**Kick-off memo: GPS bait boat**

Carp anglers fish spots they cannot cast to accurately. We need a radio-controlled bait boat that carries loose bait and a baited rig to a stored satellite position, drops them and comes home. Plan on 6,000 boats a year. Build cost should stay under 150 euro, for a shop price near 400.

**What it must do**
- Carry 2 kg of bait (wet groundbait, particles or boilies) and release it in two separate drops of 1 kg.
- Release a rig whose line runs back to the rod on the bank. The line must come away freely. Baits of 6 mm and larger must stay aboard until the drop.
- Travel at 60 m a minute fully laden, run for 2 hours on a charge, and keep radio contact at 400 m.
- Stop within 2 m of the stored point and turn on the spot.
- Report the water depth, and be visible from ahead and astern at night.

**Limits**
- It must fit a carry bag 600 × 370 × 300 mm inside, with any antennas removed.
- Under 5 kg without bait.
- It is picked up laden with one hand, often with a jerk. Allow twice its weight.

**Surroundings**
- Fresh water with weed and silt, rain, and small waves over the deck. It stands on gravel between trips.
- The 12 mm test finger must not reach a turning propeller.
- The battery comes out for charging without tools. Any water that gets in must be easy to let out.

Processes and suppliers are open.

# The design

**What 2 kg of bait asks of the hull**

I budget 4 kg for the boat, so it floats at 6 kg laden, and a jerk on the handle is 2 × 6 × 9.81 = 118 N. The bait has to leave downward, so the first question is where the doors sit relative to the water.

A single hull of 500 × 300 mm that fills 60% of its box draws 6,000 / (50 × 30 × 0.6) = 6.7 cm. Doors in its floor would lie that far under water and the bait would soak. Two slim hulls with a tunnel between them avoid this. At 85 × 450 mm each, three quarters filled, they draw 6,000 / (2 × 8.5 × 45 × 0.75) = 10.5 cm. I put the tunnel roof 138 mm above the keels, so the doors hang in air. The boat becomes 516 long and 330 wide, with a tunnel of 112.

The well sits over the tunnel. Its throat is about 90 × 214 mm and it widens upward, holding about 2.2 litres. The bait's centre is aft of the middle, so the motors go well forward and the battery further still, under a hatch in the foredeck.

**Letting go of bait and line**

The line leads aft to the bank. A hook pin would need its own release, so I cut a slit from the well through the stern instead. When the floor opens, the rig falls and the line falls out after it. Below a flared top, lips at the slit's mouth leave 2.9 to 4.4 mm, which passes line and holds back a 6 mm bait.

The slit rules out any linkage across the stern, so each side gets its own flap, latch and servo. A centre divider makes two hoppers.

I could drive each flap directly. One kilogram centred on a flap 51 mm wide gives 9.81 N × 25.6 mm = 0.25 N m at the hinge. A standard servo is rated at 0.33 N m and would have to hold that for the whole trip. A latch carries the load for nothing. It stands 27.3 mm from the hinge, so it takes 9.81 × 25.6 / 27.3 = 9.2 N. Friction under that load and the spring make the pull about 11 N, which on an 8 mm crank is 0.09 N m, and only during the drop. The weight opens the flap, a magnet behind the tunnel wall keeps it from swinging, and the angler pushes it shut past the sloped latch nose.

The nose reaches 3 mm under the flap and the crank draws it back 6.5 mm. The flap is symmetrical end to end, so one mould serves both sides. It is glass-filled PBT, which hardly swells in water. Latch and crank are acetal, because they slide ungreased.

**Thrust and steering**

One propeller with a rudder cannot turn the boat on the spot. Two propellers 194 mm apart can, and they need no rudder gear.

I take the drag at 60 m/min as a tenth of laden weight, 6 N. A 40 mm propeller at 5,200 rpm gives about 0.25 × 1,000 × 86.7² × 0.04⁴ = 4.8 N, so the pair gives 9.6 N. Guard and shaft tube hide about 35% of the disc, which leaves 6.2 N. That is too close to 6 N to count on, as drag and hidden share are both guesses, and it falls as the pack runs down. At 4,600 rpm the pair would give 7.5 N and keep only 4.9 N of it. Torque is about 0.04 × 1,000 × 86.7² × 0.04⁵ = 0.031 N m, against the motor's rated 0.032.

Brushless motors would be lighter, but they need two speed controllers. The cost aim settles it: brushed 555 cans, driven directly, with their drivers on the main board. Current is held to 3 A when weed fouls a blade, which caps torque at 0.05 N m. At the shaft's thinnest section, the 2.3 mm clip groove, that is 16 × 50 / (π × 2.3³) = 21 MPa. Tripled for the groove's sharp corners, that is still only about half of what 303 stainless bears in shear.

A flanged ball bearing at the dry end takes thrust both ways. A bronze bush runs aft, with a lip seal outside it that can be renewed from astern. A jaw coupling takes up misalignment. The hub floats 0.25 mm between drive pin and washer, so the lock nut never squeezes plastic. Each propeller runs in a cage whose grilles leave gaps of at most 4.7 mm and whose hoops leave 4 mm. The bars of both grilles stand in line, so that the after one hides little more of the disc. The cage's skid is level with the keel and takes the gravel.

**Battery**

Under way the boat draws about 54 W, so 2 hours need 108 Wh. A 12 V, 9 Ah lead battery just holds that but weighs about 2.6 kg, which would bring the boat to 6.1 kg. A lithium pack of 11.1 V and 10.5 Ah holds 117 Wh in 0.47 kg. It stands in a walled bay and lifts straight out by a loop. The lid hooks under the foredeck on two steel toes and closes with one captive thumb screw. Ribs in the lid stop 0.3 mm above the pack.

**Two shells and one seal**

Thermoformed shells would have cheap tools, but the hull alone carries 37 screw bosses besides its gasket groove and battery bay, and all would have to be glued in. At 6,000 a year I mould hull, deck and hatch in ABS and the bridge in the flaps' glass-filled PBT, with main walls of 3 mm, 2 mm in the hatch, and 0.6° of draft on most ribs. Holes across the draw are drilled afterwards in jigs.

The slit joins well and stern, so rim, slit and well share one closed gasket, all in one plane. It is 4 mm silicone sponge, squeezed 1.35 mm by a tongue on the deck. All 38 shell screws stand on its wet side, so none can leak inward. Their holes are 3.8 mm for a 2.9 mm screw, because two large mouldings never shrink alike.

Each crank passes the tunnel roof through an O-ring squeezed 20%. A vent membrane under the bridge lets the hull breathe. Drain plugs sit high on the transoms, and the boat is stood on its stern to empty.

The bridge is the handle. A hand 80 mm wide pulling 120 N between screws 202 mm apart bends it by up to 60 × (101 − 20) = 4.9 N m. Two beams under its roof share that at roughly 23 MPa.

**Wiring**

The main board stands high in the bow. Leads run aft along both tunnel walls above the bilge and cross only at the bow; none passes a moving joint. The satellite and compass module hangs in the port stern shoulder, about 300 mm from the nearer motor. The port servo, about 70 mm away, and the flap magnet, 185 mm away, are fixed and have to be calibrated out. The sonar transducer is bonded inside the starboard keel. White LEDs light the bow and red ones the stern.

**Putting it together**

Motor units and stern tubes are built on the bench, then set in the hull. Propellers, guards, servos, cranks and latch housings follow, then the electrics. The deck is completed separately, plugged in and screwed down on its gasket. Then the hinge bar goes up into the tunnel with both rods and flaps, slides 7 mm aft into the latch housings and takes two screws. The same two screws free the flaps for service. Battery, lid and antennas come last.

**Check against the brief**

The changes called for here are not in the model that follows yet and hold up its release: a larger well with higher divider, lips and bridge, a larger pack, a better satellite receiver, and weight further forward or fuller sterns.

- Bag: met as modelled, 516 × 330 × 256 mm in 600 × 370 × 300, with the antennas unscrewed. The higher bridge called for below makes that 256 + 38 = 294 mm, to be tried in the bag.
- Mass: met by estimate, 4.0 kg against 5; the harness adds a little.
- 2 kg of bait: not shown for wet mix and particles, which fit only from 2 / 2.2 = 0.91 kg a litre up and have to be weighed; missed for dry boilies, which need about 2.9 litres and go in only heaped. The well must hold 0.7 litre more, so that they lie level; over its 400 cm² that lifts the brim about 18 mm. The bridge must rise 18 + 20 = 38 mm, so that the fingers find 40 mm between bait and beams instead of 20; the heel has to be worked out again.
- Two drops of 1 kg: missed. Each hopper holds 0.75 litre level with the divider, about 1 litre heaped. Bait lying above the divider leaves with the first drop. The divider must rise to the new brim, and the grip under the raised bridge be tried with it.
- 6 mm baits: met up to the brim, with gaps of at most 4.4 mm. A flare from 216 mm up would let them out of a full well, whose after brim lies at 221 mm, so the lips flare only from 222. Missed for bait heaped higher, which can roll out astern through the open notch; when the brim rises, the lips must rise with it.
- Line release: to be tested.
- Speed: not shown, with 6.2 N for the 6 N needed and less on a low pack. The drag must be measured by towing; unless it is well under 6 N, the boat needs stronger motors.
- Run time: not shown. A new pack gives an estimated 117 / 54 = 2.2 hours, but age or cold can take more than that 8%, so the pack must grow. Whether the motors, whose cans warm by an estimated 60 K, bear that in the closed hull is to be tested; if not, they need a heat path to the hull.
- Radio reach, turning on the spot, depth reading and visibility at night: to be tested.
- 2 m accuracy: missed more often than not, as a plain GPS module typically strays over 2.5 m about half the time. It must give way to a receiver that uses correction signals.
- Test finger: to be tested. Grille gaps of 11.2 mm would stop its 12 mm shank, but its tapered tip would enter them, and the blades start only 18 mm behind the forward grille's face. A child's finger would go right through. The blade tips turn only 25.5 − 19.9 = 5.6 mm inside the cage's outer face, where a fingertip could touch them between hoops 6 mm apart. Hence the 4.7 mm in the grilles and the 4 mm between the hoops. A fin on the hull fills the slot by which the guard slides up past the stern tube. The test must include a child's fingertip at the forward grille.
- Lifting: to be tested. If the fingers load only one beam, its stress doubles to about 45 MPa, as much as ABS can bear. So the bridge is moulded in glass-filled PBT, which bears about 120 MPa, 2.7 times that stress. It is black right through and needs no paint. The raised bridge, with taller legs, needs its own sum.
- Battery without tools: met, by a thumb screw, a lifting loop and a plug parted by hand.
- Rain, waves, weed and gravel: to be tested; each boat also gets a leak test.
- Draining: met by a 7 mm hole in each transom, though the boat must be stood on end.
- Cost: not costed; parts and assembly must be priced against the 150 euro before release. Brushed motors, standard servos, direct drive and the shared flap mould serve it.

Weak spots still open: laden at full thrust, I estimate the boat squats 4.4° and the latch housings just touch the water, with the drain holes about 10 mm clear. Weight must move forward, or the sterns become fuller. With one hopper full it heels an estimated 6.6°; heel and squat together have to be worked out. There is no emergency stop apart from the main switch; whether that will do is a question for the buyer.

Each flap's forward inner corner is held only by the flap's own stiffness. Even as a plain 3 mm plate it sags just 51 × 251 × 226 / (2 × 3,500 × 459) = 0.9 mm under 1 kg, too little to pass a 6 mm bait.

design.py (build123d, millimetres) builds the pieces and their assembly, and ends with product, the parts list, where each made piece names the folder of its shop programs. Its other words: bodies: what moves as one, the first standing still; joins: how the copies of a body hold; joints: a tree, each at 0 in the pose drawn; after: joints that move first; holds_by: the pair that keeps a setting, or hand, or load; stops: copies that meet at the end of a range; followers: pushed along until they touch; springs: their two ends; cables: drawn only; order: each copy with the way it comes from, and how far; show: about six seconds of the product at work; carries: the load of its use; yearly: how many are made in a year; spec: the ratings, loads, sizes and flows of such a product; turn: leaves its place by turning; drives: what moves each axis; tools: tool points with their payload. Part 1 of 3:

FILE: design.py
"""GPS fishing bait boat: a catamaran with two propellers and two bait flaps. Bow toward -y, port at +x, keels on z = 0."""

import math
from functools import cache

from build123d import *


# ---- Mouldings
WALL = 3
RIB = 1.6
DRAFT = math.tan(math.radians(1))
RIB_DRAFT = math.tan(math.radians(0.6))
FAR = 700  # reaches past the whole boat
BOSS_D, PILOT_D, CLEAR_D = 6.4, 2.3, 3.3  # for 2.9 thread-forming screws
SCREW_L, LONG_SCREW_L = 9.5, 19
TIP_ROOM = 0.8
SEAL_WASHER_D, SEAL_WASHER_T = 7, 0.5  # nylon, under each screw that passes from wet to dry

# ---- Deck: corners of the port half, from the bow aft
SEAM_Z, KNUCKLE_Z, SEAT_Z = 150, 160, 232
RIM = [(88, -260), (132, -216), (165, -94), (154, 256)]
BOW_TOP_Y, BOW_TOP_Z, CREASE_Y = -241, 190, -92
FOREDECK_SLOPE = (SEAT_Z - BOW_TOP_Z) / (CREASE_Y - BOW_TOP_Y)
FOREDECK_TILT = math.degrees(math.atan(FOREDECK_SLOPE))
LEDGE = [(85, -254.2, 169), (129.5, -209.7, 169), (156, -89, 169), (141, 246, 172)]
SHOULDER = [(79, BOW_TOP_Y, BOW_TOP_Z), (122, -184, 205), (142, -71, 200), (133, 243.5, 188)]
CROWN = [(66, -214.7, SEAT_Z), (116, -164.7, SEAT_Z), (115.5, -74, SEAT_Z), (111, 238, SEAT_Z)]
SHELL_INSET = 3.4  # the wall, measured level
BRIDGE_FOOT = [(98, CREASE_Y), (115, -74), (115, -4)]
GUNWALE_END, SCOOP_END = (103, 168, 221), (126, 152, 203)
STERN_PEAK, STERN_TOP, STERN_BLEND = (110, 189, 231), (119, 240, 216), 3
CHEEK_DEPTH, CHEEK_X, CHEEK_END_Y, CHEEK_Z = 1, (88, 123), -198, (164.5, 170.5)  # sunk panel under each end of the light bar
WELL_X, WELL_Y = 46.8, (-58, 160)  # floor opening; it runs on under the bridge, so that the bait lies near the middle of the waterline
WELL_THROAT_Z, WELL_TOP_Z = 163, 240
WELL_TOP = [(99, -60), (113, 162)]
PIER_Y, PIER_Z = -5, 210  # an upright step in each wall of the well, under a leg of the bridge
DIVIDER_Z, DIVIDER_T, DIVIDER_GAP = (138.5, 201), 2.2, 2.5  # parts the well into two hoppers; its aft end is free, so that a line from either reaches the slit
RIDGE_W, RIDGE_T, RIDGE_PITCH = (22, 12), 2.4, 35  # the divider's roof, forward and aft, which stiffens it and sheds the bait
NOTCH = [(4.5, 145), (5.1, 180), (17, 198), (19.5, WELL_TOP_Z)]  # half width and height of the line slit and its funnel
LINE_GAP, SLIT_LIP_T, LIP_Z, LIP_LEAD = 4, 2.4, 226, 4  # lips close the notch up to the well's brim: they pass the line and keep the bait
LENS_T, LENS_GAP, LAMP_DEPTH = 2, 0.1, 11.4
BOW_LAMP = [(140, -275), (123, -206), (119, -189), (110, -182.5), (73, -230)]
STERN_LAMP_X, STERN_LAMP_W, STERN_LAMP_Y, STERN_LAMP_Z = 67, 75, 229, 205

# ---- Bridge, hatch and deck fittings
BRIDGE_BROW, BRIDGE_AFT = (77, -60, 252), (87, -11, 255.5)
BRIDGE_LAND, BRIDGE_LIP, BRIDGE_LEG_X, BEAM_T, BEAM_Z = 1.2, 7, 85, 2.2, 241
BRIDGE_SCREWS = [(60, -69), (101, -35), (101, -19)]  # a beam runs across between each of the two aft pairs
POCKET = [(85, -96), (101.5, -96), (101.5, -70), (85, -42)]
SLOT_X, SLOT_Y, SLOT_Z = 33, -71, 235.5
GAUGE = (62, 2, 8)
HATCH_W, HATCH_L, HATCH_H, HATCH_Y, HATCH_T, HATCH_R = 88, 78, 7, -130.5, 2, 3
PANEL, PANEL_DEPTH = (66, 60, 2), 0.4  # sunk field in the lid's top
HATCH_RIM_Z, HATCH_GAP, COAMING_W, HATCH_GASKET_T, HATCH_SQUEEZE = 1.3, 0.4, 2.8, 3, 1
BEAD_W, BEAD_H, COLLAR_Z = 1.2, 1.5, -6.4  # sealing bead on the coaming, and the collar under it
TOE_D, TOE_L, TOE_TIP, PIVOT_Y = 2, 18, -35.9, -34.5  # two steel toes reach under the foredeck and bear ahead of the bead, so the lid swings down onto its gasket
TOE_OVER, TOE_RIDGE_R, TOE_GROOVE = 2.15, 0.14, 0.4  # grooved pin ISO 8740, for a drilled hole of its own diameter; the size over its ridges
TOE_RIB_W, TOE_RIB_YS = 4.4, (-27, -19.5)  # each toe is pressed through two ribs
HATCH_SWING, HATCH_SLIDE, HATCH_ROOM = 16, 5, 4  # tilted so far, the gasket is free and the toes slide out; room for that in the lid's front
LID_RIB, LID_RIB_Z, LID_RIB_GAP, LID_BEAM_Y, KEEPER_X, KEEPER_GAP = 1.3, -7, 0.15, 29.4, 23, 0.3
LUG_W, LUG_T, LUG_END, THUMB_Y, THUMB_D, THUMB_H = 26, 2.6, 5.5, -84, 16, 3.5  # the lid's lug and its knurled M4 screw, in the slot behind it
THUMB_L, THUMB_THREAD, THUMB_WAIST = 16, 5, 2.8  # the waist lets the screw rise 7.6 in the shut lid; 5 frees it
INSERT_D, INSERT_L, INSERT_BOSS, RETAINER_D, RETAINER_T, RETAINER_LEAD = 5, 6, 10, 7, 0.8, math.tan(math.radians(7))
ANTENNA_L, ANTENNA_D, ANTENNA_TIP_D, ANTENNA_FOOT, ANTENNA_PIVOT = 112, 10.5, 8, 20, 16.5
SMA_D, SMA_PITCH, SMA_HOLE, SMA_AF, SMA_NUT_T = 6.35, 0.706, 6.5, 8, 2  # SMA bulkhead, 1/4-36 UNS
SMA_GRIP, SMA_MATE = 2 * WALL, 5  # what its nut clamps, and the thread left for the antenna
FORE_ANTENNA, AFT_ANTENNA = (-93, -74, SEAT_Z + WALL), (-28.5, 197, 231)
BUTTON_AT, BUTTON_HOLE = (-50, 203), 16.2  # main switch
VENT_AT, VENT_HOLE, VENT_D, VENT_T = (45, -76), 3, 10, 0.3  # lets the closed hull breathe, under the bridge

# ---- Hull
ROOF_Z, TUNNEL_X, TUNNEL_LEAN = 138, 56, math.tan(math.radians(1.5))
HULL_TOP_Z, BILGE_Z = 152, 30
HULL_X, HULL_STERN_X = (137.5, 148), (133.5, 138)  # outer side at the bilge and at the top
STEM_X, STEM_Y, STEM_RAKE, STEM_NOSE = 96, (-200, -208), 16, 0.2
ENTRY_Y = (-55, -100)  # where the outer and the inner side begin to close on the stem
BILGE_R, TRANSOM_BLEND = (17, 26, 42), 4  # inner side, outer side, forefoot; and the upright corners aft
FLARE = (0.16, 0.3, 0.6, 1)  # slope of the underside behind each edge of the rim
RECESS_Y, RECESS_Z = (50, 186), 49  # the run rises at under 20 degrees
PROP_X, PROP_Z, LOG_R, LOG_END_Y, LOG_TAPER = 97, 26, 8.5, 152, 1 / 8  # the shaft's housing tapers off well ahead of the propeller
LOG_TAIL = 12

# ---- Seam between the shells
FLANGE_Z, FLANGE_T, FLANGE_INSET, SCREW_INSET, SEAL_INSET, FLOAT_D = 156, 3, 4.2, 7.7, 14.2, 3.8  # skirt and holes leave room for unequal shrinkage
GROOVE_W, GROOVE_DEPTH, GROOVE_FLOOR, GROOVE_WALL = 4.2, 3.2, 2.3, 1.2
LEADER_X, LEADER_INSET = 18, 8.5
TONGUE_W, GASKET_W, GASKET_T, GASKET_SQUEEZE = 2.6, 4, 4, 1.35
TONGUE_Z = FLANGE_Z - GROOVE_DEPTH + GASKET_T - GASKET_SQUEEZE
HULL_WALL_IN = 0.7  # the hull's outside, inboard of the gasket's middle
RIM_SCREWS = [(0.08, 0.36), (0.5,), (0.2, 0.7), (0.04, 0.22, 0.4, 0.58, 0.76, 0.93), (0.06, 0.25, 0.45)]  # shares along each edge
DRIP_LIP = GROOVE_W / 2 + GROOVE_WALL - TONGUE_W / 2  # round the well the deck covers the groove's wall
WELL_SCREW_IN, WELL_SCREW_X, WELL_SCREW_PITCH, WELL_EAR_D = 3.5, (24, 14), 70, 8

# ---- Propeller drives
MOTOR_Y, MOTOR_D, MOTOR_L, MOTOR_BOSS, MOTOR_SHAFT, MOTOR_PITCH = -35, 35.8, 57, 13, 3.175, 25  # 555 can; well forward, to balance the bait
MOTOR_TAB_X, MOTOR_TAB_L, MOTOR_FLAT_R, MOTOR_GAP = 11.8, 6, 1.3, 1.5
MOUNT_DROP, MOUNT_BASE, MOUNT_PLATE, MOUNT_TOP, MOUNT_STOP, MOUNT_WEB, MOUNT_ROOM = 12, 3, 3, 10, 1.7, 2.2, 0.6
MOUNT_X, MOUNT_Y, FOOT_X, FOOT_YS = 30, (-44, 42), 25.5, (-38, 28)  # from the motor's face; its weight lies between the four feet
DOWEL_PLAY, DOWEL_SLOT, SOCKET_D, SOCKET_NECK = 0.1, 0.8, 10.1, 7.6  # two feet sit on spigots of the hull, one in a hole and one in a slot
COUPLER_Y, COUPLER_D, COUPLER_L, COUPLER_HUB, COUPLER_BORES, SET_SCREWS, SET_SCREW_L = MOTOR_Y + 5.5, 14, 22, 7, (MOTOR_SHAFT, 3), (3.5, 18.5), 5
BEARING_Y, BEARING_L, BEARING_FLANGE, BEARING_RINGS = COUPLER_Y + COUPLER_L + 2.5, 4, (9.5, 0.9), (4.3, 6.9)  # F693; it locates the shaft and takes the thrust both ways
CLIP_GROOVE, CLIP_D, CLIP_T, GROOVE_L, END_PLAY = 2.3, 6, 0.6, 0.65, 0.1  # DIN 6799, ahead of the bearing
BUSH_D, BUSH_L, LIP_SEAL_L, LIP_SEAL_SUNK, TUBE_DRILLED, CHAMFER = 8, 8, 3, 0.3, 20, 0.3
BUSH_PRESS, LIP_SEAL_PRESS = 0.03, 0.15  # over the H7 seats, as sold
TUBE_Y, TUBE_L, TUBE_D, TUBE_BORE, TUBE_HOLE = BEARING_Y + BEARING_FLANGE[1], 205, 10, 7, 10.2
TUBE_SEATS = (BEARING_L, BUSH_L + LIP_SEAL_L + LIP_SEAL_SUNK)  # forward and aft
SHAFT_Y, SHAFT_L, SHAFT_D, JOURNAL_D, FLAT_L, FLAT_R = COUPLER_Y + COUPLER_L - COUPLER_HUB - 0.5, 240, 3.96, COUPLER_BORES[1], 6.5, 1.2
THREAD_D, THREAD_PITCH, THREAD_L, THREAD_RUNOUT, THREAD_CHAMFER = 3, 0.5, 6.5, 1, 0.4  # M3
WASHER_Y, WASHER_D, WASHER_T = SHAFT_Y + SHAFT_L - THREAD_L, 9, 1  # DIN 7349; the nut, at 0.5 N m, draws it onto the shaft's shoulder and puts no load on hub or pin
HUB_D, HUB_L, HUB_BORE, HUB_PLAY = 11.5, 16, 4.1, 0.25
HUB_Y = WASHER_Y - HUB_PLAY - HUB_L  # its forward face, with the gate's stub, runs clear of the tube
PIN_D, PIN_L, PIN_HOLE, PIN_IN = 1.5, 8, 1.55, 2.5
PROP_PITCH, BLADES, BLADE_LAND = 34, 3, 0.9
BLADE = [(4, 3.2, 3), (8, 5.6, 2.3), (12, 7.8, 1.8), (15, 8.2, 1.5), (17.5, 6.8, 1.3), (19.7, 3, 1.1)]  # radius, half width, thickness
GUARD_Y, GUARD_R, GUARD_T, GUARD_LEAN = 188, 23, 2.5, math.radians(4)
HOOPS, HOOP_PITCH, HOOP_W, GUARD_BAR_X, GUARD_RAIL_X, GRILLE_BAR, GRILLE_XS = 7, 7.4, 3.6, 13, 35, 1.8, (6.5, 12.8, 19.1)  # gaps too narrow for a finger to reach the blades
TUBE_PASS = GRILLE_XS[0] - GRILLE_BAR / 2  # the forward grille and the hull's fin keep this far from the shaft's axis, clear of the stern tube
GUARD_L = (HOOPS - 1) * HOOP_PITCH + HOOP_W
GUARD_SCREWS = [(x, y) for x in (-31, 31) for y in (8, GUARD_L - 8)]
DRAIN_Z, DRAIN_D, TETHER_L, TETHER_HOLE = 139, 7, 24, 3  # high on each transom, above the laden waterline

# ---- Bait flaps
HINGE_X, HINGE_Y, HINGE_Z = 51.5, sum(WELL_Y) / 2, 133.1
FLAP_W, FLAP_L, FLAP_T, KNUCKLE_R, KNUCKLE_L, FLAP_PLAY = 51.1, WELL_Y[1] - WELL_Y[0] + 8, 3, 3.9, 12, 0.5
FLAP_CATCH, FLAP_PAD, FLAP_STOP_X, FLAP_SWING, FLAP_RIB_YS = 1.9, 2, 47, 90, (-70, 0, 70)
ROD_D, ROD_L, ROD_HOLE, ROD_TIGHT, ROD_SOCKET, ROD_FUNNEL = 3, FLAP_L + 14, 3.2, 2.96, 7, 5
STRIP_X, STRIP_L, STRIP_W, STRIP_T, STRIP_PITCH, STRIP_HOLE = -25, 34, 10, 0.6, 24, 2.5  # the magnet behind the tunnel wall draws it, and keeps the open flap from swinging
MAGNET_D, MAGNET_T, MAGNET_Z = 15, 4, HINGE_Z + STRIP_X
BAR_X, BAR_W, BAR_T, BAR_RIB, BAR_SCREW, LUG_X = 55.4, 14, 3, 2.4, (43, WELL_Y[0] - 14), 47.6
BAR_Y = HINGE_Y - FLAP_L / 2 - FLAP_PLAY  # its aft face
SPIGOT_D, SPIGOT_H, SPIGOT_PLAY = 4.7, 1.2, 0.3

# ---- Latches
BOX_Z, BOX_WALL, BOX_FLOOR, BOX_GAP, BOX_POST_Z, BOX_POST_D = 124, 1.8, 2.2, 0.2, 135.5, 7.6
BOX_SCREWS, BOX_BOSS_D, BOX_BOSS_H = [(45, 180), (38.5, 203)], 14, 3
LATCH_X, LATCH_Y, LATCH_Z = 24.2, 166.6, BOX_Z + BOX_FLOOR
LATCH_W, LATCH_T, LATCH_L, LATCH_PLAY, LATCH_TRAVEL = 12, HINGE_Z - FLAP_CATCH - LATCH_Z, 35, 0.25, 7.5
NOSE_W, NOSE_L, NOSE_LAND, WINDOW_W, WINDOW_Y, SPRING_SEAT = 6, 5.6, 0.6, 6.6, (2.5, 21), 27.5
LEAD_IN, RAMP_W, RAMP_L = math.tan(math.radians(30)), 12, 1.5  # the slope of the nose, and of the ramp on the flap that meets it
SPRING_D, SPRING_WIRE, SPRING_COILS, SPRING_FREE = 4.8, 0.4, 11, 22
SPRING_L = LATCH_L + LATCH_TRAVEL - SPRING_SEAT
CRANK_R, CRANK_PIN, CRANK_SWING, CRANK_D, CRANK_HUB, CRANK_T, CRANK_SEAT = 8, 5, 50, 10, 16, 2.5, 140.5
SERVO_X, SERVO_Y, SERVO_Z = 31.8, 188.3, 159.8
SERVO_CASE, SERVO_UP, SERVO_DOWN, SERVO_AX, SERVO_COLLAR = (40.4, 20), 10, 26.7, 10.1, 1.6  # standard servo
SERVO_EARS, SERVO_EAR_T, SERVO_HOLES = 54.5, 2.5, [(x, y) for x in (-34.85, 14.65) for y in (-5, 5)]
SPLINE_D, SPLINE_ROOT, SPLINE_TEETH, SPLINE_H = 5.9, 5.4, 25, 3.8  # 25-tooth servo spline
ORING_CORD, GLAND_D, GLAND_DEPTH, GLAND_BOSS, GLAND_Z = 2, 13.2, 2.5, 18, 144

# ---- Electrics
FLOOR_Z, PACK_VOLTS = ROOF_Z + WALL, 11.1
BATTERY, BATTERY_R, BATTERY_X, BATTERY_Y = (57, 57, 72), 9.5, 5, -129  # nine upright 18650 cells, 55.2 x 55.2 x 65.2, under their protection board
CRADLE_T, CRADLE_W, BAY_Z, BAY_WALL, BAY_PLAY = 3, 9, 184, 1.8, 0.3
BATTERY_TOP = FLOOR_Z + CRADLE_T + BATTERY[2]
XT60, XT60_IN, XT60_AT = (16, 15.6, 8), 7, (-1, 16)  # lies on the pack, on a short lead, and is lifted out of the hatch to be parted
BOARD_AT, BOARD, BOARD_HOLES = (0, -198, 159), (104, 56, 1.6), [(x, y) for x in (-47, 47) for y in (-23, 23)]
SOCKETS = {"battery": (0, 22), "port motor": (34, 21.5), "starboard motor": (-34, 21.5), "port servo": (47, 11.5), "starboard servo": (-47, 11.5), "port lamp": (47, 0.5), "starboard lamp": (-47, 0.5),
           "bow lamp": (47, -9), "button": (-47, -10), "satellite": (-33, -23), "sonar": (-20, -23), "gauge": (-11, -23), "radio": (30, -16)}
LAMP_BOARD_H, LAMP_BOARD_T, BOW_BOARD_L, WING_BOARD_L, STERN_BOARD_L, LAMP_PAD_IN, LAMP_PAD_Y, WIRE_HOLE = 7.5, 1, 140, 50, 62, 3, 1.6, 3
GNSS_AT, GNSS, GNSS_PITCH = (88, 203, 209), (42, 30, 1.6), 35
SONAR_AT, SONAR, SONAR_PITCH = (-24, -81, 149), (34, 26, 10), 43
FUSE_AT, FUSE, FUSE_TAB = (-33.5, BATTERY_Y, BAY_Z), (12, 26, 18), -10.5  # right under the hatch, beside the pack
EAR_T = 2
TRANSDUCER_AT, TRANSDUCER_D, TRANSDUCER_H = (-94, -121, WALL), 30, 16
FRAME_YS, FRAME_Z = (22,), 20
TIE_YS, TIE_Z = (-45, 110), 128.5


# ================================================================ Shapes that many pieces share
def both(half):
    """The closed outline, anticlockwise, of which this is the port half."""
    return [*half, *[(-x, *rest) for x, *rest in reversed(half)]]


def pair(places):
    return [(side * x, *rest) for side in (1, -1) for x, *rest in places]


def inset(points, by):
    """An anticlockwise outline drawn in, level, by that much."""
    out = []
    for a, b, c in zip(points[-1:] + points[:-1], points, points[1:] + points[:1]):
        m, n = (Vector(p[1] - q[1], q[0] - p[0]).normalized() for p, q in ((a, b), (b, c)))
        move = (m + n) * (by / (1 + m.dot(n)))
        out.append((b[0] + move.X, b[1] + move.Y, *b[2:]))
    return out


def level(points, z):
    return [(p[0], p[1], z) for p in points]


def rect(x0, x1, y0, y1):
    return [(x0, y0), (x1, y0), (x1, y1), (x0, y1)]


def ruled(*rings):
    return Solid.make_loft([Wire.make_polygon(ring) for ring in rings], ruled=True)


def prism(points, root, end, draft=DRAFT):
    """Has this outline at its free end, and grows toward its root by the draft."""
    return ruled(level(inset(points, -draft * abs(end - root)), root), level(points, end))


def block(x0, x1, y0, y1, root, end, draft=RIB_DRAFT):
    return prism(rect(*sorted((x0, x1)), *sorted((y0, y1))), root, end, draft)


def rod(start, end, d):
    way = Vector(end) - Vector(start)
    return Solid.make_cylinder(d / 2, way.length, Plane(start, z_dir=way))


def post(x, y, root, end, d, draft=RIB_DRAFT):
    """A boss or core pin: d across at its free end."""
    return Solid.make_cone(d / 2 + draft * abs(end - root), d / 2, abs(end - root), Plane((x, y, root), z_dir=(0, 0, end - root)))


def turned(*profile):
    """A round piece about z from its (radius, z) outline."""
    return Solid.revolve(Face(Wire.make_polygon([(r, 0, z) for r, z in profile])), 360, Axis.Z)


def band(points, width, root, end, draft=RIB_DRAFT):
    """A rib or groove of that width along a closed outline."""
    return prism(inset(points, -width / 2), root, end, draft) - prism(inset(points, width / 2), root, end, -draft)


def facet(a, b, c, inside=(0, 0, KNUCKLE_Z)):
    """The plane through three corners, facing away from the inside."""
    normal = (Vector(b) - Vector(a)).cross(Vector(c) - Vector(a))
    return Plane(a, z_dir=normal if normal.dot(Vector(a) - Vector(inside)) > 0 else -normal)


def across(a, b, inside=(0, 0, KNUCKLE_Z)):
    """The facet that runs straight across the boat through two corners."""
    return facet(a, b, (a[0] + 1, a[1], a[2]), inside)


def faceted(planes, wall=0):
    """All that lies behind these planes and their mirror images, less a wall."""
    solid = Solid.make_box(FAR, FAR, FAR, Plane((-FAR / 2, -FAR / 2, -FAR / 3)))
    for plane in planes:
        o, n = plane.origin - plane.z_dir * wall, plane.z_dir
        for side in (1, -1) if abs(n.X) > 1e-6 else (1,):
            solid = solid.split(Plane((side * o.X, o.Y, o.Z), z_dir=(side * n.X, n.Y, n.Z)), keep=Keep.BOTTOM)
    return solid


def flipped(plane):
    return Plane(plane.origin, z_dir=-plane.z_dir)


def height(plane, x, y):
    o, n = plane.origin, plane.z_dir
    return o.Z - (n.X * (x - o.X) + n.Y * (y - o.Y)) / n.Z


def twins(*solids):
    return [*solids, *[s.mirror(Plane.YZ) for s in solids]]


# ================================================================ The skin
KNUCKLE = level(inset(both(RIM), DRAFT * (KNUCKLE_Z - SEAM_Z)), KNUCKLE_Z)
FOOT = level(BRIDGE_FOOT, SEAT_Z)
FOREDECK = across(SHOULDER[0], FOOT[0])
BOW_FACE = across(KNUCKLE[0], SHOULDER[0])
CHEEK = facet(KNUCKLE[0], KNUCKLE[1], SHOULDER[1])
STERN_DECK = across(STERN_PEAK, STERN_TOP)
TRANSOM = across(SHOULDER[3], CROWN[3])
LAMP_FLOOR = FOREDECK.offset(-LAMP_DEPTH)
HATCH_AT = Location((0, HATCH_Y, height(FOREDECK, 0, HATCH_Y)), (FOREDECK_TILT, 0, 0))
SEAL_RIM = inset(both(RIM), SEAL_INSET)[:4]
SLIT_SEAL_X = NOTCH[0][0] + DRAFT * (TONGUE_Z - NOTCH[0][1]) + TONGUE_W / 2
WELL_SEAL = inset(rect(-WELL_X, WELL_X, *WELL_Y), -TONGUE_W / 2)
SEAL_LINE = both([*SEAL_RIM, (SLIT_SEAL_X, SEAL_RIM[3][1]), (SLIT_SEAL_X, WELL_SEAL[2][1]), WELL_SEAL[2], WELL_SEAL[1]])


def deck_skin(wall=0):
    """The faceted upper shell as one solid; with a wall, the room inside it."""
    tip = (SHOULDER[1][0] - 0.5, SHOULDER[1][1], height(FOREDECK, 0, SHOULDER[1][1]) - 1.5)
    rings = [level(both(RIM), SEAM_Z), KNUCKLE, both(LEDGE), both(SHOULDER), both(CROWN)]
    if wall:
        rings = [inset(ring, SHELL_INSET) for ring in rings]
    with BuildPart() as top:
        add(faceted([FOREDECK, facet(tip, FOOT[0], FOOT[1]), facet(tip, Vector(SHOULDER[2]) - Vector(0, 0, 0.5), FOOT[1]), across(FOOT[1], FOOT[2]),
                     across(FOOT[2], GUNWALE_END), facet(FOOT[2], GUNWALE_END, SCOOP_END), STERN_DECK], wall))
        add(faceted([across(GUNWALE_END, STERN_PEAK, (0, 220, KNUCKLE_Z)), facet(GUNWALE_END, STERN_PEAK, SCOOP_END, (0, 220, KNUCKLE_Z)), STERN_DECK], wall))
    with BuildPart() as skin:
        add(ruled(*rings))
        add(top.part, mode=Mode.INTERSECT)
        if not wall:
            stern = [edge for edge in skin.edges() if edge.center().Y > STERN_TOP[1] + 1]
            fillet([edge for edge in stern if abs(edge.center().X) > STERN_TOP[0] or abs(edge.center().Z - LEDGE[3][2]) < 0.1], STERN_BLEND)
    return skin.part


def bait_well(wall=0):
    throat = rect(-WELL_X, WELL_X, *WELL_Y)
    rows = [(TONGUE_Z, -TONGUE_W), (WELL_THROAT_Z - 0.4 * wall, -TONGUE_W)] if wall else [(SEAM_Z - 5, DRIP_LIP), (FLANGE_Z + 2, DRIP_LIP), (WELL_THROAT_Z, 0)]
    rings = [level(inset(throat, lip - DRAFT * (z - TONGUE_Z)), z) for z, lip in rows]
    (fore_x, fore_y), (aft_x, aft_y) = WELL_TOP
    with BuildPart() as well:
        add(ruled(*rings, level(both([(fore_x + 1.3 * wall, fore_y - wall), (aft_x + 1.3 * wall, aft_y + wall)]), WELL_TOP_Z)))
        add(twins(block(BRIDGE_LEG_X + wall, FAR / 2, -FAR / 2, PIER_Y - wall, PIER_Z, WELL_TOP_Z + 1, DRAFT)), mode=Mode.SUBTRACT)
    return well.part


def line_slit(wall=0):
    rows = [(SLIT_SEAL_X + TONGUE_W / 2, TONGUE_Z), *[(x + wall, z - 0.3 * wall) for x, z in NOTCH[1:]]] if wall else NOTCH
    return ruled(*[[(x, y, z) for x, z in both(rows)] for y in (WELL_Y[1] - 5, FAR / 2)])


def bow_rebate(wall=0):
    with BuildPart() as rebate:
        add(prism(inset(both(BOW_LAMP), -wall), SEAT_Z, KNUCKLE_Z))
        split(bisect_by=LAMP_FLOOR.offset(-wall))
    return rebate.part


def stern_rebate(wall=0):
    return block(STERN_LAMP_X - STERN_LAMP_W / 2 - wall, STERN_LAMP_X + STERN_LAMP_W / 2 + wall, STERN_LAMP_Y - wall, FAR / 2, SEAT_Z, STERN_LAMP_Z - wall, DRAFT)


def cheek_panel():
    (x0, x1), (z0, z1) = CHEEK_X, CHEEK_Z
    with BuildPart() as panel:
        add(block(x0 - 6, x1, -FAR / 2, CHEEK_END_Y, SEAT_Z, KNUCKLE_Z - 5, DRAFT))
        split(bisect_by=CHEEK.offset(-CHEEK_DEPTH))
        split(bisect_by=Plane((x0, 0, z0), z_dir=(z0 - z1, 0, x1 - x0)))
        split(bisect_by=Plane((x0 - 6.3, RIM[0][1], SEAM_Z), z_dir=(1, 0.3, 0.05)))
    return panel.part


def waterline(z, inner, outer, stern, bow):
    """One level section of the port hull."""
    nose, end = STEM_NOSE * (outer - inner), RIM[3][1]
    sides = [Edge.make_bezier((x, y, z), (x, y + 0.4 * (bow - y), z), (STEM_X + way * nose, bow, z), (STEM_X, bow, z)) for x, y, way in ((outer, ENTRY_Y[0], 1), (inner, ENTRY_Y[1], -1))]
    corners = [(inner, ENTRY_Y[1], z), (inner, end, z), (stern, end, z), (outer, ENTRY_Y[0], z)]
    return Wire([*[Edge.make_line(a, b) for a, b in zip(corners, corners[1:])], *sides])


def demi_hull(wall=0):
    """The port hull: round bilges under nearly upright sides, and a stem that rakes forward at the top."""
    top = HULL_TOP_Z + wall
    rows = []
    for k in range(7):
        z = BILGE_Z + (top - BILGE_Z) * k / 6
        f = (z - BILGE_Z) / (HULL_TOP_Z - BILGE_Z)
        outer, stern, bow = (a + (b - a) * f for a, b in (HULL_X, HULL_STERN_X, STEM_Y))
        rows.append((z, TUNNEL_X + TUNNEL_LEAN * (ROOF_Z - z) + wall, outer - wall, stern - wall, bow - STEM_RAKE * f**4 + wall * (1 + 0.5 * f**4)))
    bilge, (_, inner, outer, stern, bow) = [], rows[0]
    first, last = math.radians(14), math.radians(86)
    for k in range(7):
        t = first + (last - first) * k / 6
        up, back = (math.cos(first) - math.cos(t)) / (math.cos(first) - math.cos(last)), math.sin(last) - math.sin(t)
        a, b, c = (back * (r - wall) for r in BILGE_R)
        bilge.append((wall + (BILGE_Z - wall) * up, inner + a, outer - b, stern - b, bow + c))
    with BuildPart() as hull:
        add([Solid.make_loft([waterline(*row) for row in some]) for some in (bilge, rows)])
    return hull.part


def trough(x, y, z, radius, top, lean):
    """A U across y, about the line through x and z, whose sides lean out."""
    u, w = radius * math.cos(lean), -radius * math.sin(lean)
    up = u + (top - w) * math.tan(lean)
    corners = [(x + u, y, z + w), (x + up, y, z + top), (x - up, y, z + top), (x - u, y, z + w)]
    return Wire([*[Edge.make_line(a, b) for a, b in zip(corners, corners[1:])], Edge.make_three_point_arc(corners[3], (x, y, z - radius), corners[0])])


def propeller_recess(wall=0):
    """The run and roof over a propeller, less the housing of its shaft."""
    (y0, y1), r = RECESS_Y, LOG_R - wall
    rows = [(0, r), (LOG_END_Y - LOG_TAIL, r), (LOG_END_Y + 1, r - LOG_TAPER * (LOG_TAIL + 1))]
    with BuildPart() as log:
        add(Solid.make_loft([trough(PROP_X, y, PROP_Z, radius, 40, math.radians(3)) for y, radius in rows], ruled=True))
        split(bisect_by=Plane((0, LOG_END_Y - wall, PROP_Z), z_dir=(0, -1, DRAFT)))
    with BuildPart() as recess:
        add(faceted([Plane.XY.offset(RECESS_Z), across((0, y0, 0), (0, y1, RECESS_Z), (0, y1, 0))], -wall))
        add(twins(log.part), mode=Mode.SUBTRACT)
    return recess.part


def hull_skin(wall=0):
    """Both hulls and the deck that joins them as one solid; with a wall, the room inside it."""
    edge = inset(both(RIM), SEAL_INSET + HULL_WALL_IN)
    flares = []
    for a, b, slope in zip(edge[-1:] + edge, edge, FLARE):
        out = Vector(b[1] - a[1], a[0] - b[0]).normalized()
        flares.append(Plane((*b, SEAM_Z), z_dir=out * slope - Vector(0, 0, 1)))
    top = FLANGE_Z + 1 if wall else FLANGE_Z - FLANGE_T
    with BuildPart() as skin:
        add(faceted([*flares, flipped(Plane.XY.offset(ROOF_Z))], wall))
        add(twins(demi_hull(wall)))
        add(prism(inset(SEAL_LINE, HULL_WALL_IN + wall), -1, top, -DRAFT), mode=Mode.INTERSECT)
        add(propeller_recess(wall), mode=Mode.SUBTRACT)
        if not wall:
            fillet([e for e in skin.edges() if e.center().Y > SEAL_RIM[3][1] - 5 and e.bounding_box().size.Z > RECESS_Z], TRANSOM_BLEND)
    return skin.part


def bridge_skin(wall=0):
    top = across(BRIDGE_BROW, BRIDGE_AFT)
    planes = [top, across(FOOT[0], BRIDGE_BROW), facet(FOOT[0], FOOT[1], BRIDGE_BROW), facet(FOOT[1], FOOT[2], BRIDGE_AFT), across(FOOT[2], BRIDGE_AFT, (0, -50, SLOT_Z))]
    with BuildPart() as skin:
        add(faceted(planes, wall))
        split(bisect_by=Plane.XY.offset(SEAT_Z - bool(wall)))
        add(twins(prism(inset(POCKET, -wall), SEAT_Z + 30, SEAT_Z + WALL - 2 * wall)), mode=Mode.SUBTRACT)
        add(block(-SLOT_X - wall, SLOT_X + wall, CREASE_Y - 5, SLOT_Y + wall, SEAT_Z + 30, SLOT_Z - 2 * wall, DRAFT), mode=Mode.SUBTRACT)
    return skin.part


def rounded(width, length, radius, z):
    outline = Wire.make_rect(width, length, Plane.XY.offset(z))
    return outline.fillet_2d(radius, outline.vertices())


def hatch_skin(wall=0):
    """On the foredeck's plane."""
    rows = [(-1 if wall else HATCH_RIM_Z, wall), (HATCH_H - wall, wall + 0.25)]
    return Solid.make_loft([rounded(HATCH_W - 2 * u, HATCH_L - 2 * u, HATCH_R - wall, z) for z, u in rows], ruled=True)


# ================================================================ Hull
def rim_screws():
    """Place and heading of each shell screw, on the wet side of the gasket."""
    line, places = inset(both(RIM), SCREW_INSET), []
    for a, b, shares in zip(line[-1:] + line, line, RIM_SCREWS):
        heading = math.degrees(math.atan2(b[1] - a[1], b[0] - a[0]))
        for share in shares:
            x, y = (p + (q - p) * share for p, q in zip(a, b))
            places += [(x, y, heading), (-x, y, -heading)]
    return places


def well_screws():
    """The same round the well's throat, each with the heading that turns +y to its wall."""
    reach = DRIP_LIP + WELL_SCREW_IN
    half = [(WELL_SCREW_X[0], WELL_Y[0] + reach, 180), *[(WELL_X - reach, HINGE_Y + k * WELL_SCREW_PITCH, -90) for k in (-1, 0, 1)], (WELL_SCREW_X[1], WELL_Y[1] - reach, 0)]
    return [(side * x, y, side * heading) for side in (1, -1) for x, y, heading in half]


def pilot(x, y, face, way, grip, screw=SCREW_L):
    """The cored hole for a screw that enters this face, up (1) or down (-1), through a part that thick."""
    return rod((x, y, face - way * 0.5), (x, y, face + way * (screw - grip + TIP_ROOM)), PILOT_D)


MOUNT_FEET = [(side * FOOT_X, y) for side in (1, -1) for y in FOOT_YS]
MOUNT_SCREWS = pair([(PROP_X + x, MOTOR_Y + y) for x, y in MOUNT_FEET])
MOUNT_Z = PROP_Z - MOUNT_DROP
HULL_GUARD_SCREWS = pair([(PROP_X + x, GUARD_Y + y) for x, y in GUARD_SCREWS])
SERVO_SCREWS = pair([(SERVO_X + y, SERVO_Y - x) for x, y in SERVO_HOLES])
BAR_SCREWS = pair([BAR_SCREW])
TRANSOM_Y = SEAL_RIM[3][1] - HULL_WALL_IN - DRAFT * (FLANGE_Z - FLANGE_T - DRAIN_Z)
DRAINS_AT = [Plane((side * PROP_X, TRANSOM_Y, DRAIN_Z), x_dir=(-side, 0, 0), z_dir=(0, -1, DRAFT)) for side in (1, -1)]  # on each transom, facing in
DRAIN_HOLES = [(at.from_local_coords((x, 0, 0)), at.z_dir, d) for at in DRAINS_AT for x, d in ((0, DRAIN_D), (TETHER_L, TETHER_HOLE))]
SHELL_SCREWS = rim_screws() + well_screws()
# x, y, height of the boss and thickness of what is screwed onto it
HULL_POSTS = [
    *[(x, y, MOUNT_Z, MOUNT_BASE) for x, y in MOUNT_SCREWS],
    *[(x, y, SERVO_Z - SERVO_EAR_T, SERVO_EAR_T) for x, y in SERVO_SCREWS],
    *[(BOARD_AT[0] + x, BOARD_AT[1] + y, BOARD_AT[2], BOARD[2]) for x, y in BOARD_HOLES],
    *[(SONAR_AT[0] + side * SONAR_PITCH / 2, *SONAR_AT[1:], EAR_T) for side in (1, -1)],
    (FUSE_AT[0] + FUSE_TAB, *FUSE_AT[1:], EAR_T),
]


def battery_bay():
    """Four walls that guide the pack down, with a lead-in, two gaps to drain them and a web under the fuse holder."""
    x, y = (size / 2 + BAY_PLAY + RIB_DRAFT * (BAY_Z - FLOOR_Z) for size in BATTERY[:2])
    mouth = rect(BATTERY_X - x, BATTERY_X + x, BATTERY_Y - y, BATTERY_Y + y)
    with BuildPart() as bay:
        add(band(inset(mouth, -BAY_WALL / 2), BAY_WALL, ROOF_Z + 1, BAY_Z))
        add(block(FUSE_AT[0] + FUSE_TAB, BATTERY_X - x - BAY_WALL / 2, FUSE_AT[1] - RIB / 2, FUSE_AT[1] + RIB / 2, ROOF_Z + 1, BAY_Z))
        add(ruled(level(inset(mouth, 1), BAY_Z - 6), level(inset(mouth, -1.3), BAY_Z + 1)), mode=Mode.SUBTRACT)
        add(block(BATTERY_X - 4, BATTERY_X + 4, BATTERY_Y - y - 5, BATTERY_Y + y + 5, BAY_Z + 1, ROOF_Z), mode=Mode.SUBTRACT)
    return bay.part


@cache
def hull_outside():
    step = inset(SEAL_LINE, -GROOVE_W / 2 - GROOVE_WALL)
    edge = inset(both(RIM), FLANGE_INSET)[:4]
    flange = both([*edge, (step[4][0], edge[3][1]), *step[5:8]])
    with BuildPart() as hull:
        add(hull_skin())
        add(prism(step, FLANGE_Z - GROOVE_DEPTH - GROOVE_FLOOR, FLANGE_Z, -DRAFT))
        add(prism(flange, FLANGE_Z - FLANGE_T, FLANGE_Z, -DRAFT))
        add(block(-LEADER_X, LEADER_X, RIM[0][1] + LEADER_INSET, SEAL_RIM[0][1], FLANGE_Z - 1, FLANGE_Z - GROOVE_DEPTH - GROOVE_FLOOR))  # leads the melt from the gate under the groove
        # Ears for the screws round the well, and the lips of the line slit
        ear = post(0, 0, FLANGE_Z, FLANGE_Z - FLANGE_T, WELL_EAR_D) + block(0.2 - WELL_EAR_D / 2, WELL_EAR_D / 2 - 0.2, 0, WELL_SCREW_IN + 1, FLANGE_Z, FLANGE_Z - FLANGE_T)
        add([Location((x, y), heading) * ear for x, y, heading in well_screws()])
        add(twins(block(LINE_GAP / 2 + 0.2, SLIT_SEAL_X + 2, WELL_SEAL[2][1], WELL_SEAL[2][1] + SLIT_LIP_T, FLANGE_Z, ROOF_Z)))
        # Under the tunnel roof: ribs that keep the latches down, and spigots that locate housings and hinge bar
        half = LATCH_W / 2 - 0.5
        add(twins(*[block(LATCH_X - half, LATCH_X + half, LATCH_Y + y, LATCH_Y + y + RIB, ROOF_Z + 1, LATCH_Z + LATCH_T + LATCH_PLAY) for y in (0.8, LATCH_L - 3.5)]))
        add([post(x, y, ROOF_Z + 1, BOX_POST_Z, BOSS_D) for x, y in pair(BOX_SCREWS)])
        add([post(x, y, z + 0.5, z - SPIGOT_H, SPIGOT_D) for places, z in ((pair(BOX_SCREWS), BOX_POST_Z), (BAR_SCREWS, ROOF_Z)) for x, y in places])
        add([post(x, y, FLANGE_Z - 1, z, BOSS_D) for x, y, z, _ in HULL_POSTS if z > FLANGE_Z])
        # A fin over each stern tube fills the slot by which the weed guard slides up past it
        add(twins(block(PROP_X - GRILLE_BAR / 2, PROP_X + GRILLE_BAR / 2, GUARD_Y - 8, GUARD_Y + HOOP_W - 0.5, RECESS_Z + 1, PROP_Z + TUBE_PASS)))
        add(battery_bay())
        holes = [rod((x, y, SEAM_Z), (x, y, FLANGE_Z + 1), FLOAT_D) for x, y, _ in SHELL_SCREWS]
        holes += [pilot(x, y, BOX_POST_Z - SPIGOT_H, 1, BOX_POST_Z - SPIGOT_H - BOX_Z, LONG_SCREW_L) for x, y in pair(BOX_SCREWS)]
        holes += [pilot(x, y, ROOF_Z - SPIGOT_H, 1, BAR_T - SPIGOT_H) for x, y in BAR_SCREWS]
        holes += [pilot(x, y, RECESS_Z, 1, GUARD_T) for x, y in HULL_GUARD_SCREWS]
        holes += [post(x, y, ROOF_Z - 1, GLAND_Z + 1, CRANK_D + 0.3) for x, y in pair([(SERVO_X, SERVO_Y)])]
        add(holes, mode=Mode.SUBTRACT)
        # O-ring glands, with a lead-in
        add([rod((x, y, ROOF_Z - 1), (x, y, ROOF_Z + GLAND_DEPTH), GLAND_D) for x, y in pair([(SERVO_X, SERVO_Y)])], mode=Mode.SUBTRACT)
        add([post(x, y, ROOF_Z - 0.5, ROOF_Z + 0.5, GLAND_D - 0.1, 0.8) for x, y in pair([(SERVO_X, SERVO_Y)])], mode=Mode.SUBTRACT)
    return hull.part


@cache
def hull_inside():
    blind = SCREW_L + TIP_ROOM + 2
    with BuildPart() as room:
        add(hull_skin(WALL))
        bosses = [post(x, y, 1 if z < RECESS_Z else ROOF_Z + 1, z, BOSS_D) for x, y, z, _ in HULL_POSTS]
        bosses += [post(side * PROP_X + FOOT_X, MOTOR_Y + y, MOUNT_Z - 0.5, MOUNT_Z + SPIGOT_H, SPIGOT_D) for side in (1, -1) for y in FOOT_YS]
        bosses += [post(x, y, ROOF_Z + 1, BOX_Z + LONG_SCREW_L + TIP_ROOM + 2, BOSS_D) for x, y in pair(BOX_SCREWS)]
        bosses += [post(x, y, ROOF_Z + 1, ROOF_Z - BAR_T + blind, BOSS_D) for x, y in BAR_SCREWS]
        bosses += [post(x, y, RECESS_Z + 1, RECESS_Z - GUARD_T + blind, BOSS_D) for x, y in HULL_GUARD_SCREWS]
        bosses += [post(x, y, ROOF_Z + 1, GLAND_Z, GLAND_BOSS) for x, y in pair([(SERVO_X, SERVO_Y)])]
        add(bosses, mode=Mode.SUBTRACT)
        # Frames, floors that tie the posts of each motor, bulkheads for the stern tubes, and seats for the magnets
        ribs = [block(TUNNEL_X, HULL_X[1], y - RIB / 2, y + RIB / 2, 1, FRAME_Z) for y in FRAME_YS]
        can = rod((PROP_X, MOTOR_Y - MOTOR_L, PROP_Z), (PROP_X, MOTOR_Y, PROP_Z), MOTOR_D + 2 * MOTOR_GAP)
        ribs += [block(TUNNEL_X, HULL_X[1], MOTOR_Y + y - RIB / 2, MOTOR_Y + y + RIB / 2, 1, MOUNT_Z - 0.8) - can for y in FOOT_YS]
        ribs.append(block(PROP_X - LOG_R - 1, PROP_X + LOG_R + 1, LOG_END_Y - 17, LOG_END_Y - 15, PROP_Z - LOG_R, PROP_Z + 9))  # the pocket behind it is filled with epoxy round the tube
        ribs.append(block(TUNNEL_X, TUNNEL_X + WALL + 4, HINGE_Y - RIB / 2, HINGE_Y + RIB / 2, 1, MAGNET_Z - MAGNET_D / 2 - 0.1))
        add(twins(*ribs), mode=Mode.SUBTRACT)
        add(battery_bay(), mode=Mode.SUBTRACT)
        # Kerb round the sonar transducer
        x, y, z = TRANSDUCER_AT
        add(post(x, y, 1, z + 4, TRANSDUCER_D + 0.6 + 2 * RIB) - post(x, y, z + 5, 0, TRANSDUCER_D + 0.5), mode=Mode.SUBTRACT)
    return room.part


def post_pilots():
    return [pilot(x, y, z + SPIGOT_H, -1, grip - SPIGOT_H) for x, y, z, grip in HULL_POSTS]


def gasket_groove():
    return band(SEAL_LINE, GROOVE_W, FLANGE_Z + 1, FLANGE_Z - GROOVE_DEPTH)


def make_hull():
    with BuildPart() as hull:
        add(hull_outside())
        add([hull_inside(), gasket_groove(), *post_pilots()], mode=Mode.SUBTRACT)
        add(twins(rod((PROP_X, LOG_END_Y + 1, PROP_Z), (PROP_X, LOG_END_Y - TUBE_DRILLED, PROP_Z), TUBE_HOLE)), mode=Mode.SUBTRACT)  # drilled in line after moulding
        add([rod(at - way, at + way * (WALL + 1), d) for at, way, d in DRAIN_HOLES], mode=Mode.SUBTRACT)  # drilled in the same jig
    return hull.part


RIM_GASKET = [inset(SEAL_LINE, way * GASKET_W / 2) for way in (-1, 1)]


def make_rim_gasket():
    """One closed loop of closed-cell silicone sponge round rim, slit and well."""
    with BuildPart() as gasket:
        with BuildSketch():
            Polygon(*RIM_GASKET[0], align=None)
            Polygon(*RIM_GASKET[1], align=None, mode=Mode.SUBTRACT)
        extrude(amount=GASKET_T)
    return gasket.part


# ================================================================ Deck, bridge, hatch and lenses
HATCH_PLANE = Plane(HATCH_AT)
COAMING_TOP = HATCH_H - HATCH_T - HATCH_GASKET_T + HATCH_SQUEEZE
COAMING_X, COAMING_Y = (size / 2 - HATCH_T - 0.25 - HATCH_GAP for size in (HATCH_W, HATCH_L))
COAMING = rect(-COAMING_X, COAMING_X, HATCH_PLANE.from_local_coords((0, HATCH_ROOM - COAMING_Y, 0)).Y, HATCH_PLANE.from_local_coords((0, COAMING_Y, COAMING_TOP)).Y)
INSERT_Z = SEAT_Z + LUG_T - THUMB_L + THUMB_THREAD
OPENING_X = COAMING_X - COAMING_W
BUTTON_PLANE = Plane((*BUTTON_AT, height(STERN_DECK, *BUTTON_AT)), x_dir=(1, 0, 0), z_dir=STERN_DECK.z_dir)
GNSS_SCREWS = [(GNSS_AT[0] + side * GNSS_PITCH / 2, GNSS_AT[1]) for side in (1, -1)]
GAUGE_WIRE = (-20, SLOT_Y - GAUGE[1] / 2 - 0.6)


def lamp_wall(a, b):
    """Where a lamp board stands: on the bow rebate's back wall, from plan point a to b."""
    out = Vector(b[1] - a[1], a[0] - b[0]).normalized()
    ends = [Vector(x, y, height(LAMP_FLOOR, x, y) + 0.6 + LAMP_BOARD_H / 2) for x, y in (a, b)]
    ends = [p - out * (DRAFT * (p.Z - KNUCKLE_Z) - LENS_GAP) for p in ends]
    return Plane((ends[0] + ends[1]) / 2, x_dir=ends[1] - ends[0], z_dir=out + Vector(0, 0, DRAFT))


BOW_BOARD_AT = lamp_wall((-BOW_LAMP[4][0], BOW_LAMP[4][1]), BOW_LAMP[4])
PORT_WING_AT = lamp_wall(BOW_LAMP[4], BOW_LAMP[3])
WING_BOARDS_AT = [Plane((s * PORT_WING_AT.origin.X, *tuple(PORT_WING_AT.origin)[1:]), x_dir=(s * PORT_WING_AT.x_dir.X, *tuple(PORT_WING_AT.x_dir)[1:]),
                        z_dir=(s * PORT_WING_AT.z_dir.X, *tuple(PORT_WING_AT.z_dir)[1:])) for s in (1, -1)]
STERN_BOARDS_AT = [Plane((s * STERN_LAMP_X, STERN_LAMP_Y, STERN_LAMP_Z + 0.5 + LAMP_BOARD_H / 2), x_dir=(-1, 0, 0), z_dir=(0, 1, DRAFT)) for s in (1, -1)]
LAMP_WIRES = [at.from_local_coords((0, 0, LAMP_BOARD_T + 1.2)) for at in (BOW_BOARD_AT, *STERN_BOARDS_AT)]


def hatch_opening():
    """The way down to the battery."""
    return prism(inset(COAMING, COAMING_W), SEAT_Z + 5, HATCH_AT.position.Z - 20, RIB_DRAFT)


def toe_gap():
    """A gap in the collar for one toe of the lid, under a ramp that rises aft of the edge on which the toe rocks."""
    ramp = Plane(HATCH_AT * Pos(0, PIVOT_Y, -WALL) * Rot(HATCH_SWING + 1, 0, 0))
    with BuildPart() as gap:
        add(block(OPENING_X - TOE_RIB_W - 1, OPENING_X + 0.3, COAMING[0][1] - 3, COAMING[0][1] + COAMING_W + 1, HATCH_AT.position.Z - 20, HATCH_AT.position.Z - 8, 4 * DRAFT))
        split(bisect_by=ramp, keep=Keep.BOTTOM)
    return gap.part


def well_boss():
    """Stands in the throat over an ear of the hull; its top slopes, so that no bait stays on it."""
    top = FLANGE_Z + 25
    boss = post(0, 0, FLANGE_Z, top, BOSS_D - 0.8) + block(-RIB / 2 - 0.3, RIB / 2 + 0.3, 0, 18, FLANGE_Z, top)
    return boss.split(Plane((0, 0, FLANGE_Z + 11), z_dir=(0, -0.6, 1)), keep=Keep.BOTTOM)


def slit_lip():
    y, edge = WELL_TOP[1][1], LINE_GAP / 2 + 0.2
    lip = block(edge, NOTCH[3][0] + 1, y, y + SLIT_LIP_T - 0.6, FLANGE_Z, LIP_Z)
    return lip.split(Plane((edge, 0, LIP_Z - LIP_LEAD), z_dir=(-1, 0, 1)), keep=Keep.BOTTOM)

def ridge(wall=0):
    """All that lies under the divider's roof, from the well's forward wall aft; with a wall, the room under it."""
    pitch, more = math.radians(RIDGE_PITCH), 0.3 if wall else 0
    roof = Plane((0, 0, DIVIDER_Z[1]), z_dir=(math.sin(pitch), 0, math.cos(pitch)))
    plan = lambda fore, aft, wider: both([(RIDGE_W[0] / 2 + wider, fore), (RIDGE_W[1] / 2 + wider, aft)])
    eaves, end = height(roof, RIDGE_W[1] / 2, 0), WELL_Y[1] - DIVIDER_GAP
    with BuildPart() as solid:
        if wall:
            add(ruled(level(plan(*WELL_Y, 2.6), FLANGE_Z), level(plan(WELL_Y[0] + 0.4, end + more, more), DIVIDER_Z[1])))
        else:
            add(prism(plan(WELL_Y[0] - 2, end - 0.2, -0.2), eaves - 12, DIVIDER_Z[1] + 1))
        add(faceted([roof], wall), mode=Mode.INTERSECT)
    return solid.part


def divider():
    """Hangs from its roof to just over the joint of the flaps, clear of the hull's lip."""
    half, end = DIVIDER_T / 2, WELL_Y[1] - DIVIDER_GAP - 1
    with BuildPart() as fin:
        add(block(-half, half, WELL_Y[0] - 1, end, DIVIDER_Z[1] - 1.5, DIVIDER_Z[0], 0.9 * RIB_DRAFT))
        add(block(-5, 5, WELL_Y[0] - 5, WELL_Y[0] + DRIP_LIP + 0.7, DIVIDER_Z[0] - 1, FLANGE_Z + 0.4, DRAFT), mode=Mode.SUBTRACT)
    return fin.part


@cache
def deck_outside():
    low = HATCH_AT.position.Z - 20
    with BuildPart() as deck:
        add(deck_skin())
        add([bait_well(), line_slit()], mode=Mode.SUBTRACT)
        add([*[Location((x, y), heading) * well_boss() for x, y, heading in well_screws()], *twins(slit_lip())])
        root = RIDGE_W[0] / 2 + 2
        add([ridge(), divider(), block(-root, root, WELL_Y[0] - 1.5, WELL_Y[0] + 0.6, FLANGE_Z + 1, DIVIDER_Z[1] - 8, 2 * DRAFT)])
        add([bow_rebate(), *twins(stern_rebate())], mode=Mode.SUBTRACT)
        add(twins(cheek_panel()), mode=Mode.SUBTRACT)
        add(prism(COAMING, SEAT_Z + 5, low, -RIB_DRAFT).split(HATCH_PLANE.offset(COAMING_TOP - BEAD_H), keep=Keep.BOTTOM))
        add(band(inset(COAMING, COAMING_W / 2), BEAD_W, low, SEAT_Z + 5, 0).split(HATCH_PLANE.offset(COAMING_TOP), keep=Keep.BOTTOM))
        add(post(*AFT_ANTENNA[:2], AFT_ANTENNA[2] - 8, AFT_ANTENNA[2], 15, DRAFT))
        add(hatch_opening(), mode=Mode.SUBTRACT)
        holes = [rod((x, y, SEAT_Z - WALL - 1), (x, y, SEAT_Z + 1), CLEAR_D) for x, y in pair(BRIDGE_SCREWS)]
        holes += [post(0, THUMB_Y, SEAT_Z + 1, INSERT_Z, RETAINER_D + 0.6, RETAINER_LEAD), rod((0, THUMB_Y, INSERT_Z - INSERT_L - 1.5), (0, THUMB_Y, SEAT_Z), INSERT_D)]
        holes.append(rod((*VENT_AT, SEAT_Z - WALL - 1), (*VENT_AT, SEAT_Z + 1), VENT_HOLE))
        holes += [rod((x, y, z - 8), (x, y, z + 1), SMA_HOLE) for x, y, z in (FORE_ANTENNA, AFT_ANTENNA)]
        holes += [rod((p.X, p.Y, p.Z - 10), p, WIRE_HOLE) for p in (*LAMP_WIRES, Vector(*GAUGE_WIRE, SEAT_Z + 1))]
        add(holes, mode=Mode.SUBTRACT)
    return deck.part


@cache
def deck_inside():
    low = HATCH_AT.position.Z - 20
    with BuildPart() as room:
        add(deck_skin(WALL))
        over_flange = block(-20, 20, SEAL_RIM[3][1] + TONGUE_W / 2, FAR / 2, SEAM_Z, FLANGE_Z + 0.3, 0)
        add([bait_well(WALL), line_slit(WALL) - over_flange], mode=Mode.SUBTRACT)
        under_lips = block(0.1 - NOTCH[0][0], NOTCH[0][0] - 0.1, WELL_Y[1] - 1, WELL_SEAL[2][1] + SLIT_LIP_T + 1.5, TONGUE_Z - 1, FLANGE_Z, 5 * DRAFT)
        add([block(-WELL_X, WELL_X, *WELL_Y, TONGUE_Z - 1, FLANGE_Z, DRAFT), under_lips, ridge(RIDGE_T)])
        add(divider(), mode=Mode.SUBTRACT)
        add([bow_rebate(WALL), *twins(stern_rebate(WALL))], mode=Mode.SUBTRACT)
        add(band(both(SEAL_RIM), TONGUE_W, SHOULDER[3][2] + 5, TONGUE_Z), mode=Mode.SUBTRACT)
        # Screw bosses, each tied to the skirt
        top = LEDGE[3][2] + 5
        boss = post(0, 0, top, FLANGE_Z, BOSS_D - 0.4) + block(-2.4, 2.4, -SCREW_INSET + 2, 0, top, FLANGE_Z)
        add([Location((x, y), heading) * boss for x, y, heading in rim_screws()], mode=Mode.SUBTRACT)
        add([post(x, y, SEAT_Z, GNSS_AT[2], BOSS_D) for x, y in GNSS_SCREWS], mode=Mode.SUBTRACT)
        add(prism(COAMING, SEAT_Z + 5, low).split(HATCH_PLANE.offset(COLLAR_Z)), mode=Mode.SUBTRACT)
        add(post(0, THUMB_Y, SEAT_Z, INSERT_Z - INSERT_L - 3.5, INSERT_BOSS, 0.8 * RETAINER_LEAD), mode=Mode.SUBTRACT)
        add([hatch_opening().split(HATCH_PLANE.offset(-WALL), keep=Keep.BOTTOM), *twins(toe_gap())])
        add(post(*AFT_ANTENNA[:2], AFT_ANTENNA[2], AFT_ANTENNA[2] - SMA_GRIP, 14, DRAFT), mode=Mode.SUBTRACT)
        add(post(*AFT_ANTENNA[:2], AFT_ANTENNA[2] - 10, AFT_ANTENNA[2] - SMA_GRIP, 11, DRAFT))
        add([pilot(x, y, FLANGE_Z, 1, FLANGE_T) for x, y, _ in SHELL_SCREWS] + [pilot(x, y, GNSS_AT[2], 1, GNSS[2]) for x, y in GNSS_SCREWS])
    return room.part


def make_deck():
    with BuildPart() as deck:
        add(deck_outside())
        add(deck_inside(), mode=Mode.SUBTRACT)
        add(rod(BUTTON_PLANE.offset(1).origin, BUTTON_PLANE.offset(-WALL - 1).origin, BUTTON_HOLE), mode=Mode.SUBTRACT)  # drilled after moulding
    return deck.part


@cache
def bridge_outside():
    with BuildPart() as bridge:
        add(bridge_skin())
        add(prism(inset(both(BRIDGE_FOOT), BRIDGE_LAND), SEAT_Z + 30, SEAT_Z, -3 * DRAFT), mode=Mode.INTERSECT)
        add(block(2 - SLOT_X, SLOT_X - 2, CREASE_Y - 5, THUMB_Y + THUMB_D / 2 + 0.7, SLOT_Z + 1, SEAT_Z - 1, 3 * DRAFT), mode=Mode.SUBTRACT)  # room for the lid's lug and two fingertips
        add([rod((x, y, SEAT_Z - 1), (x, y, SLOT_Z + 1), d) for (x, y), d in ((FORE_ANTENNA[:2], SMA_HOLE), (GAUGE_WIRE, WIRE_HOLE))], mode=Mode.SUBTRACT)
    return bridge.part
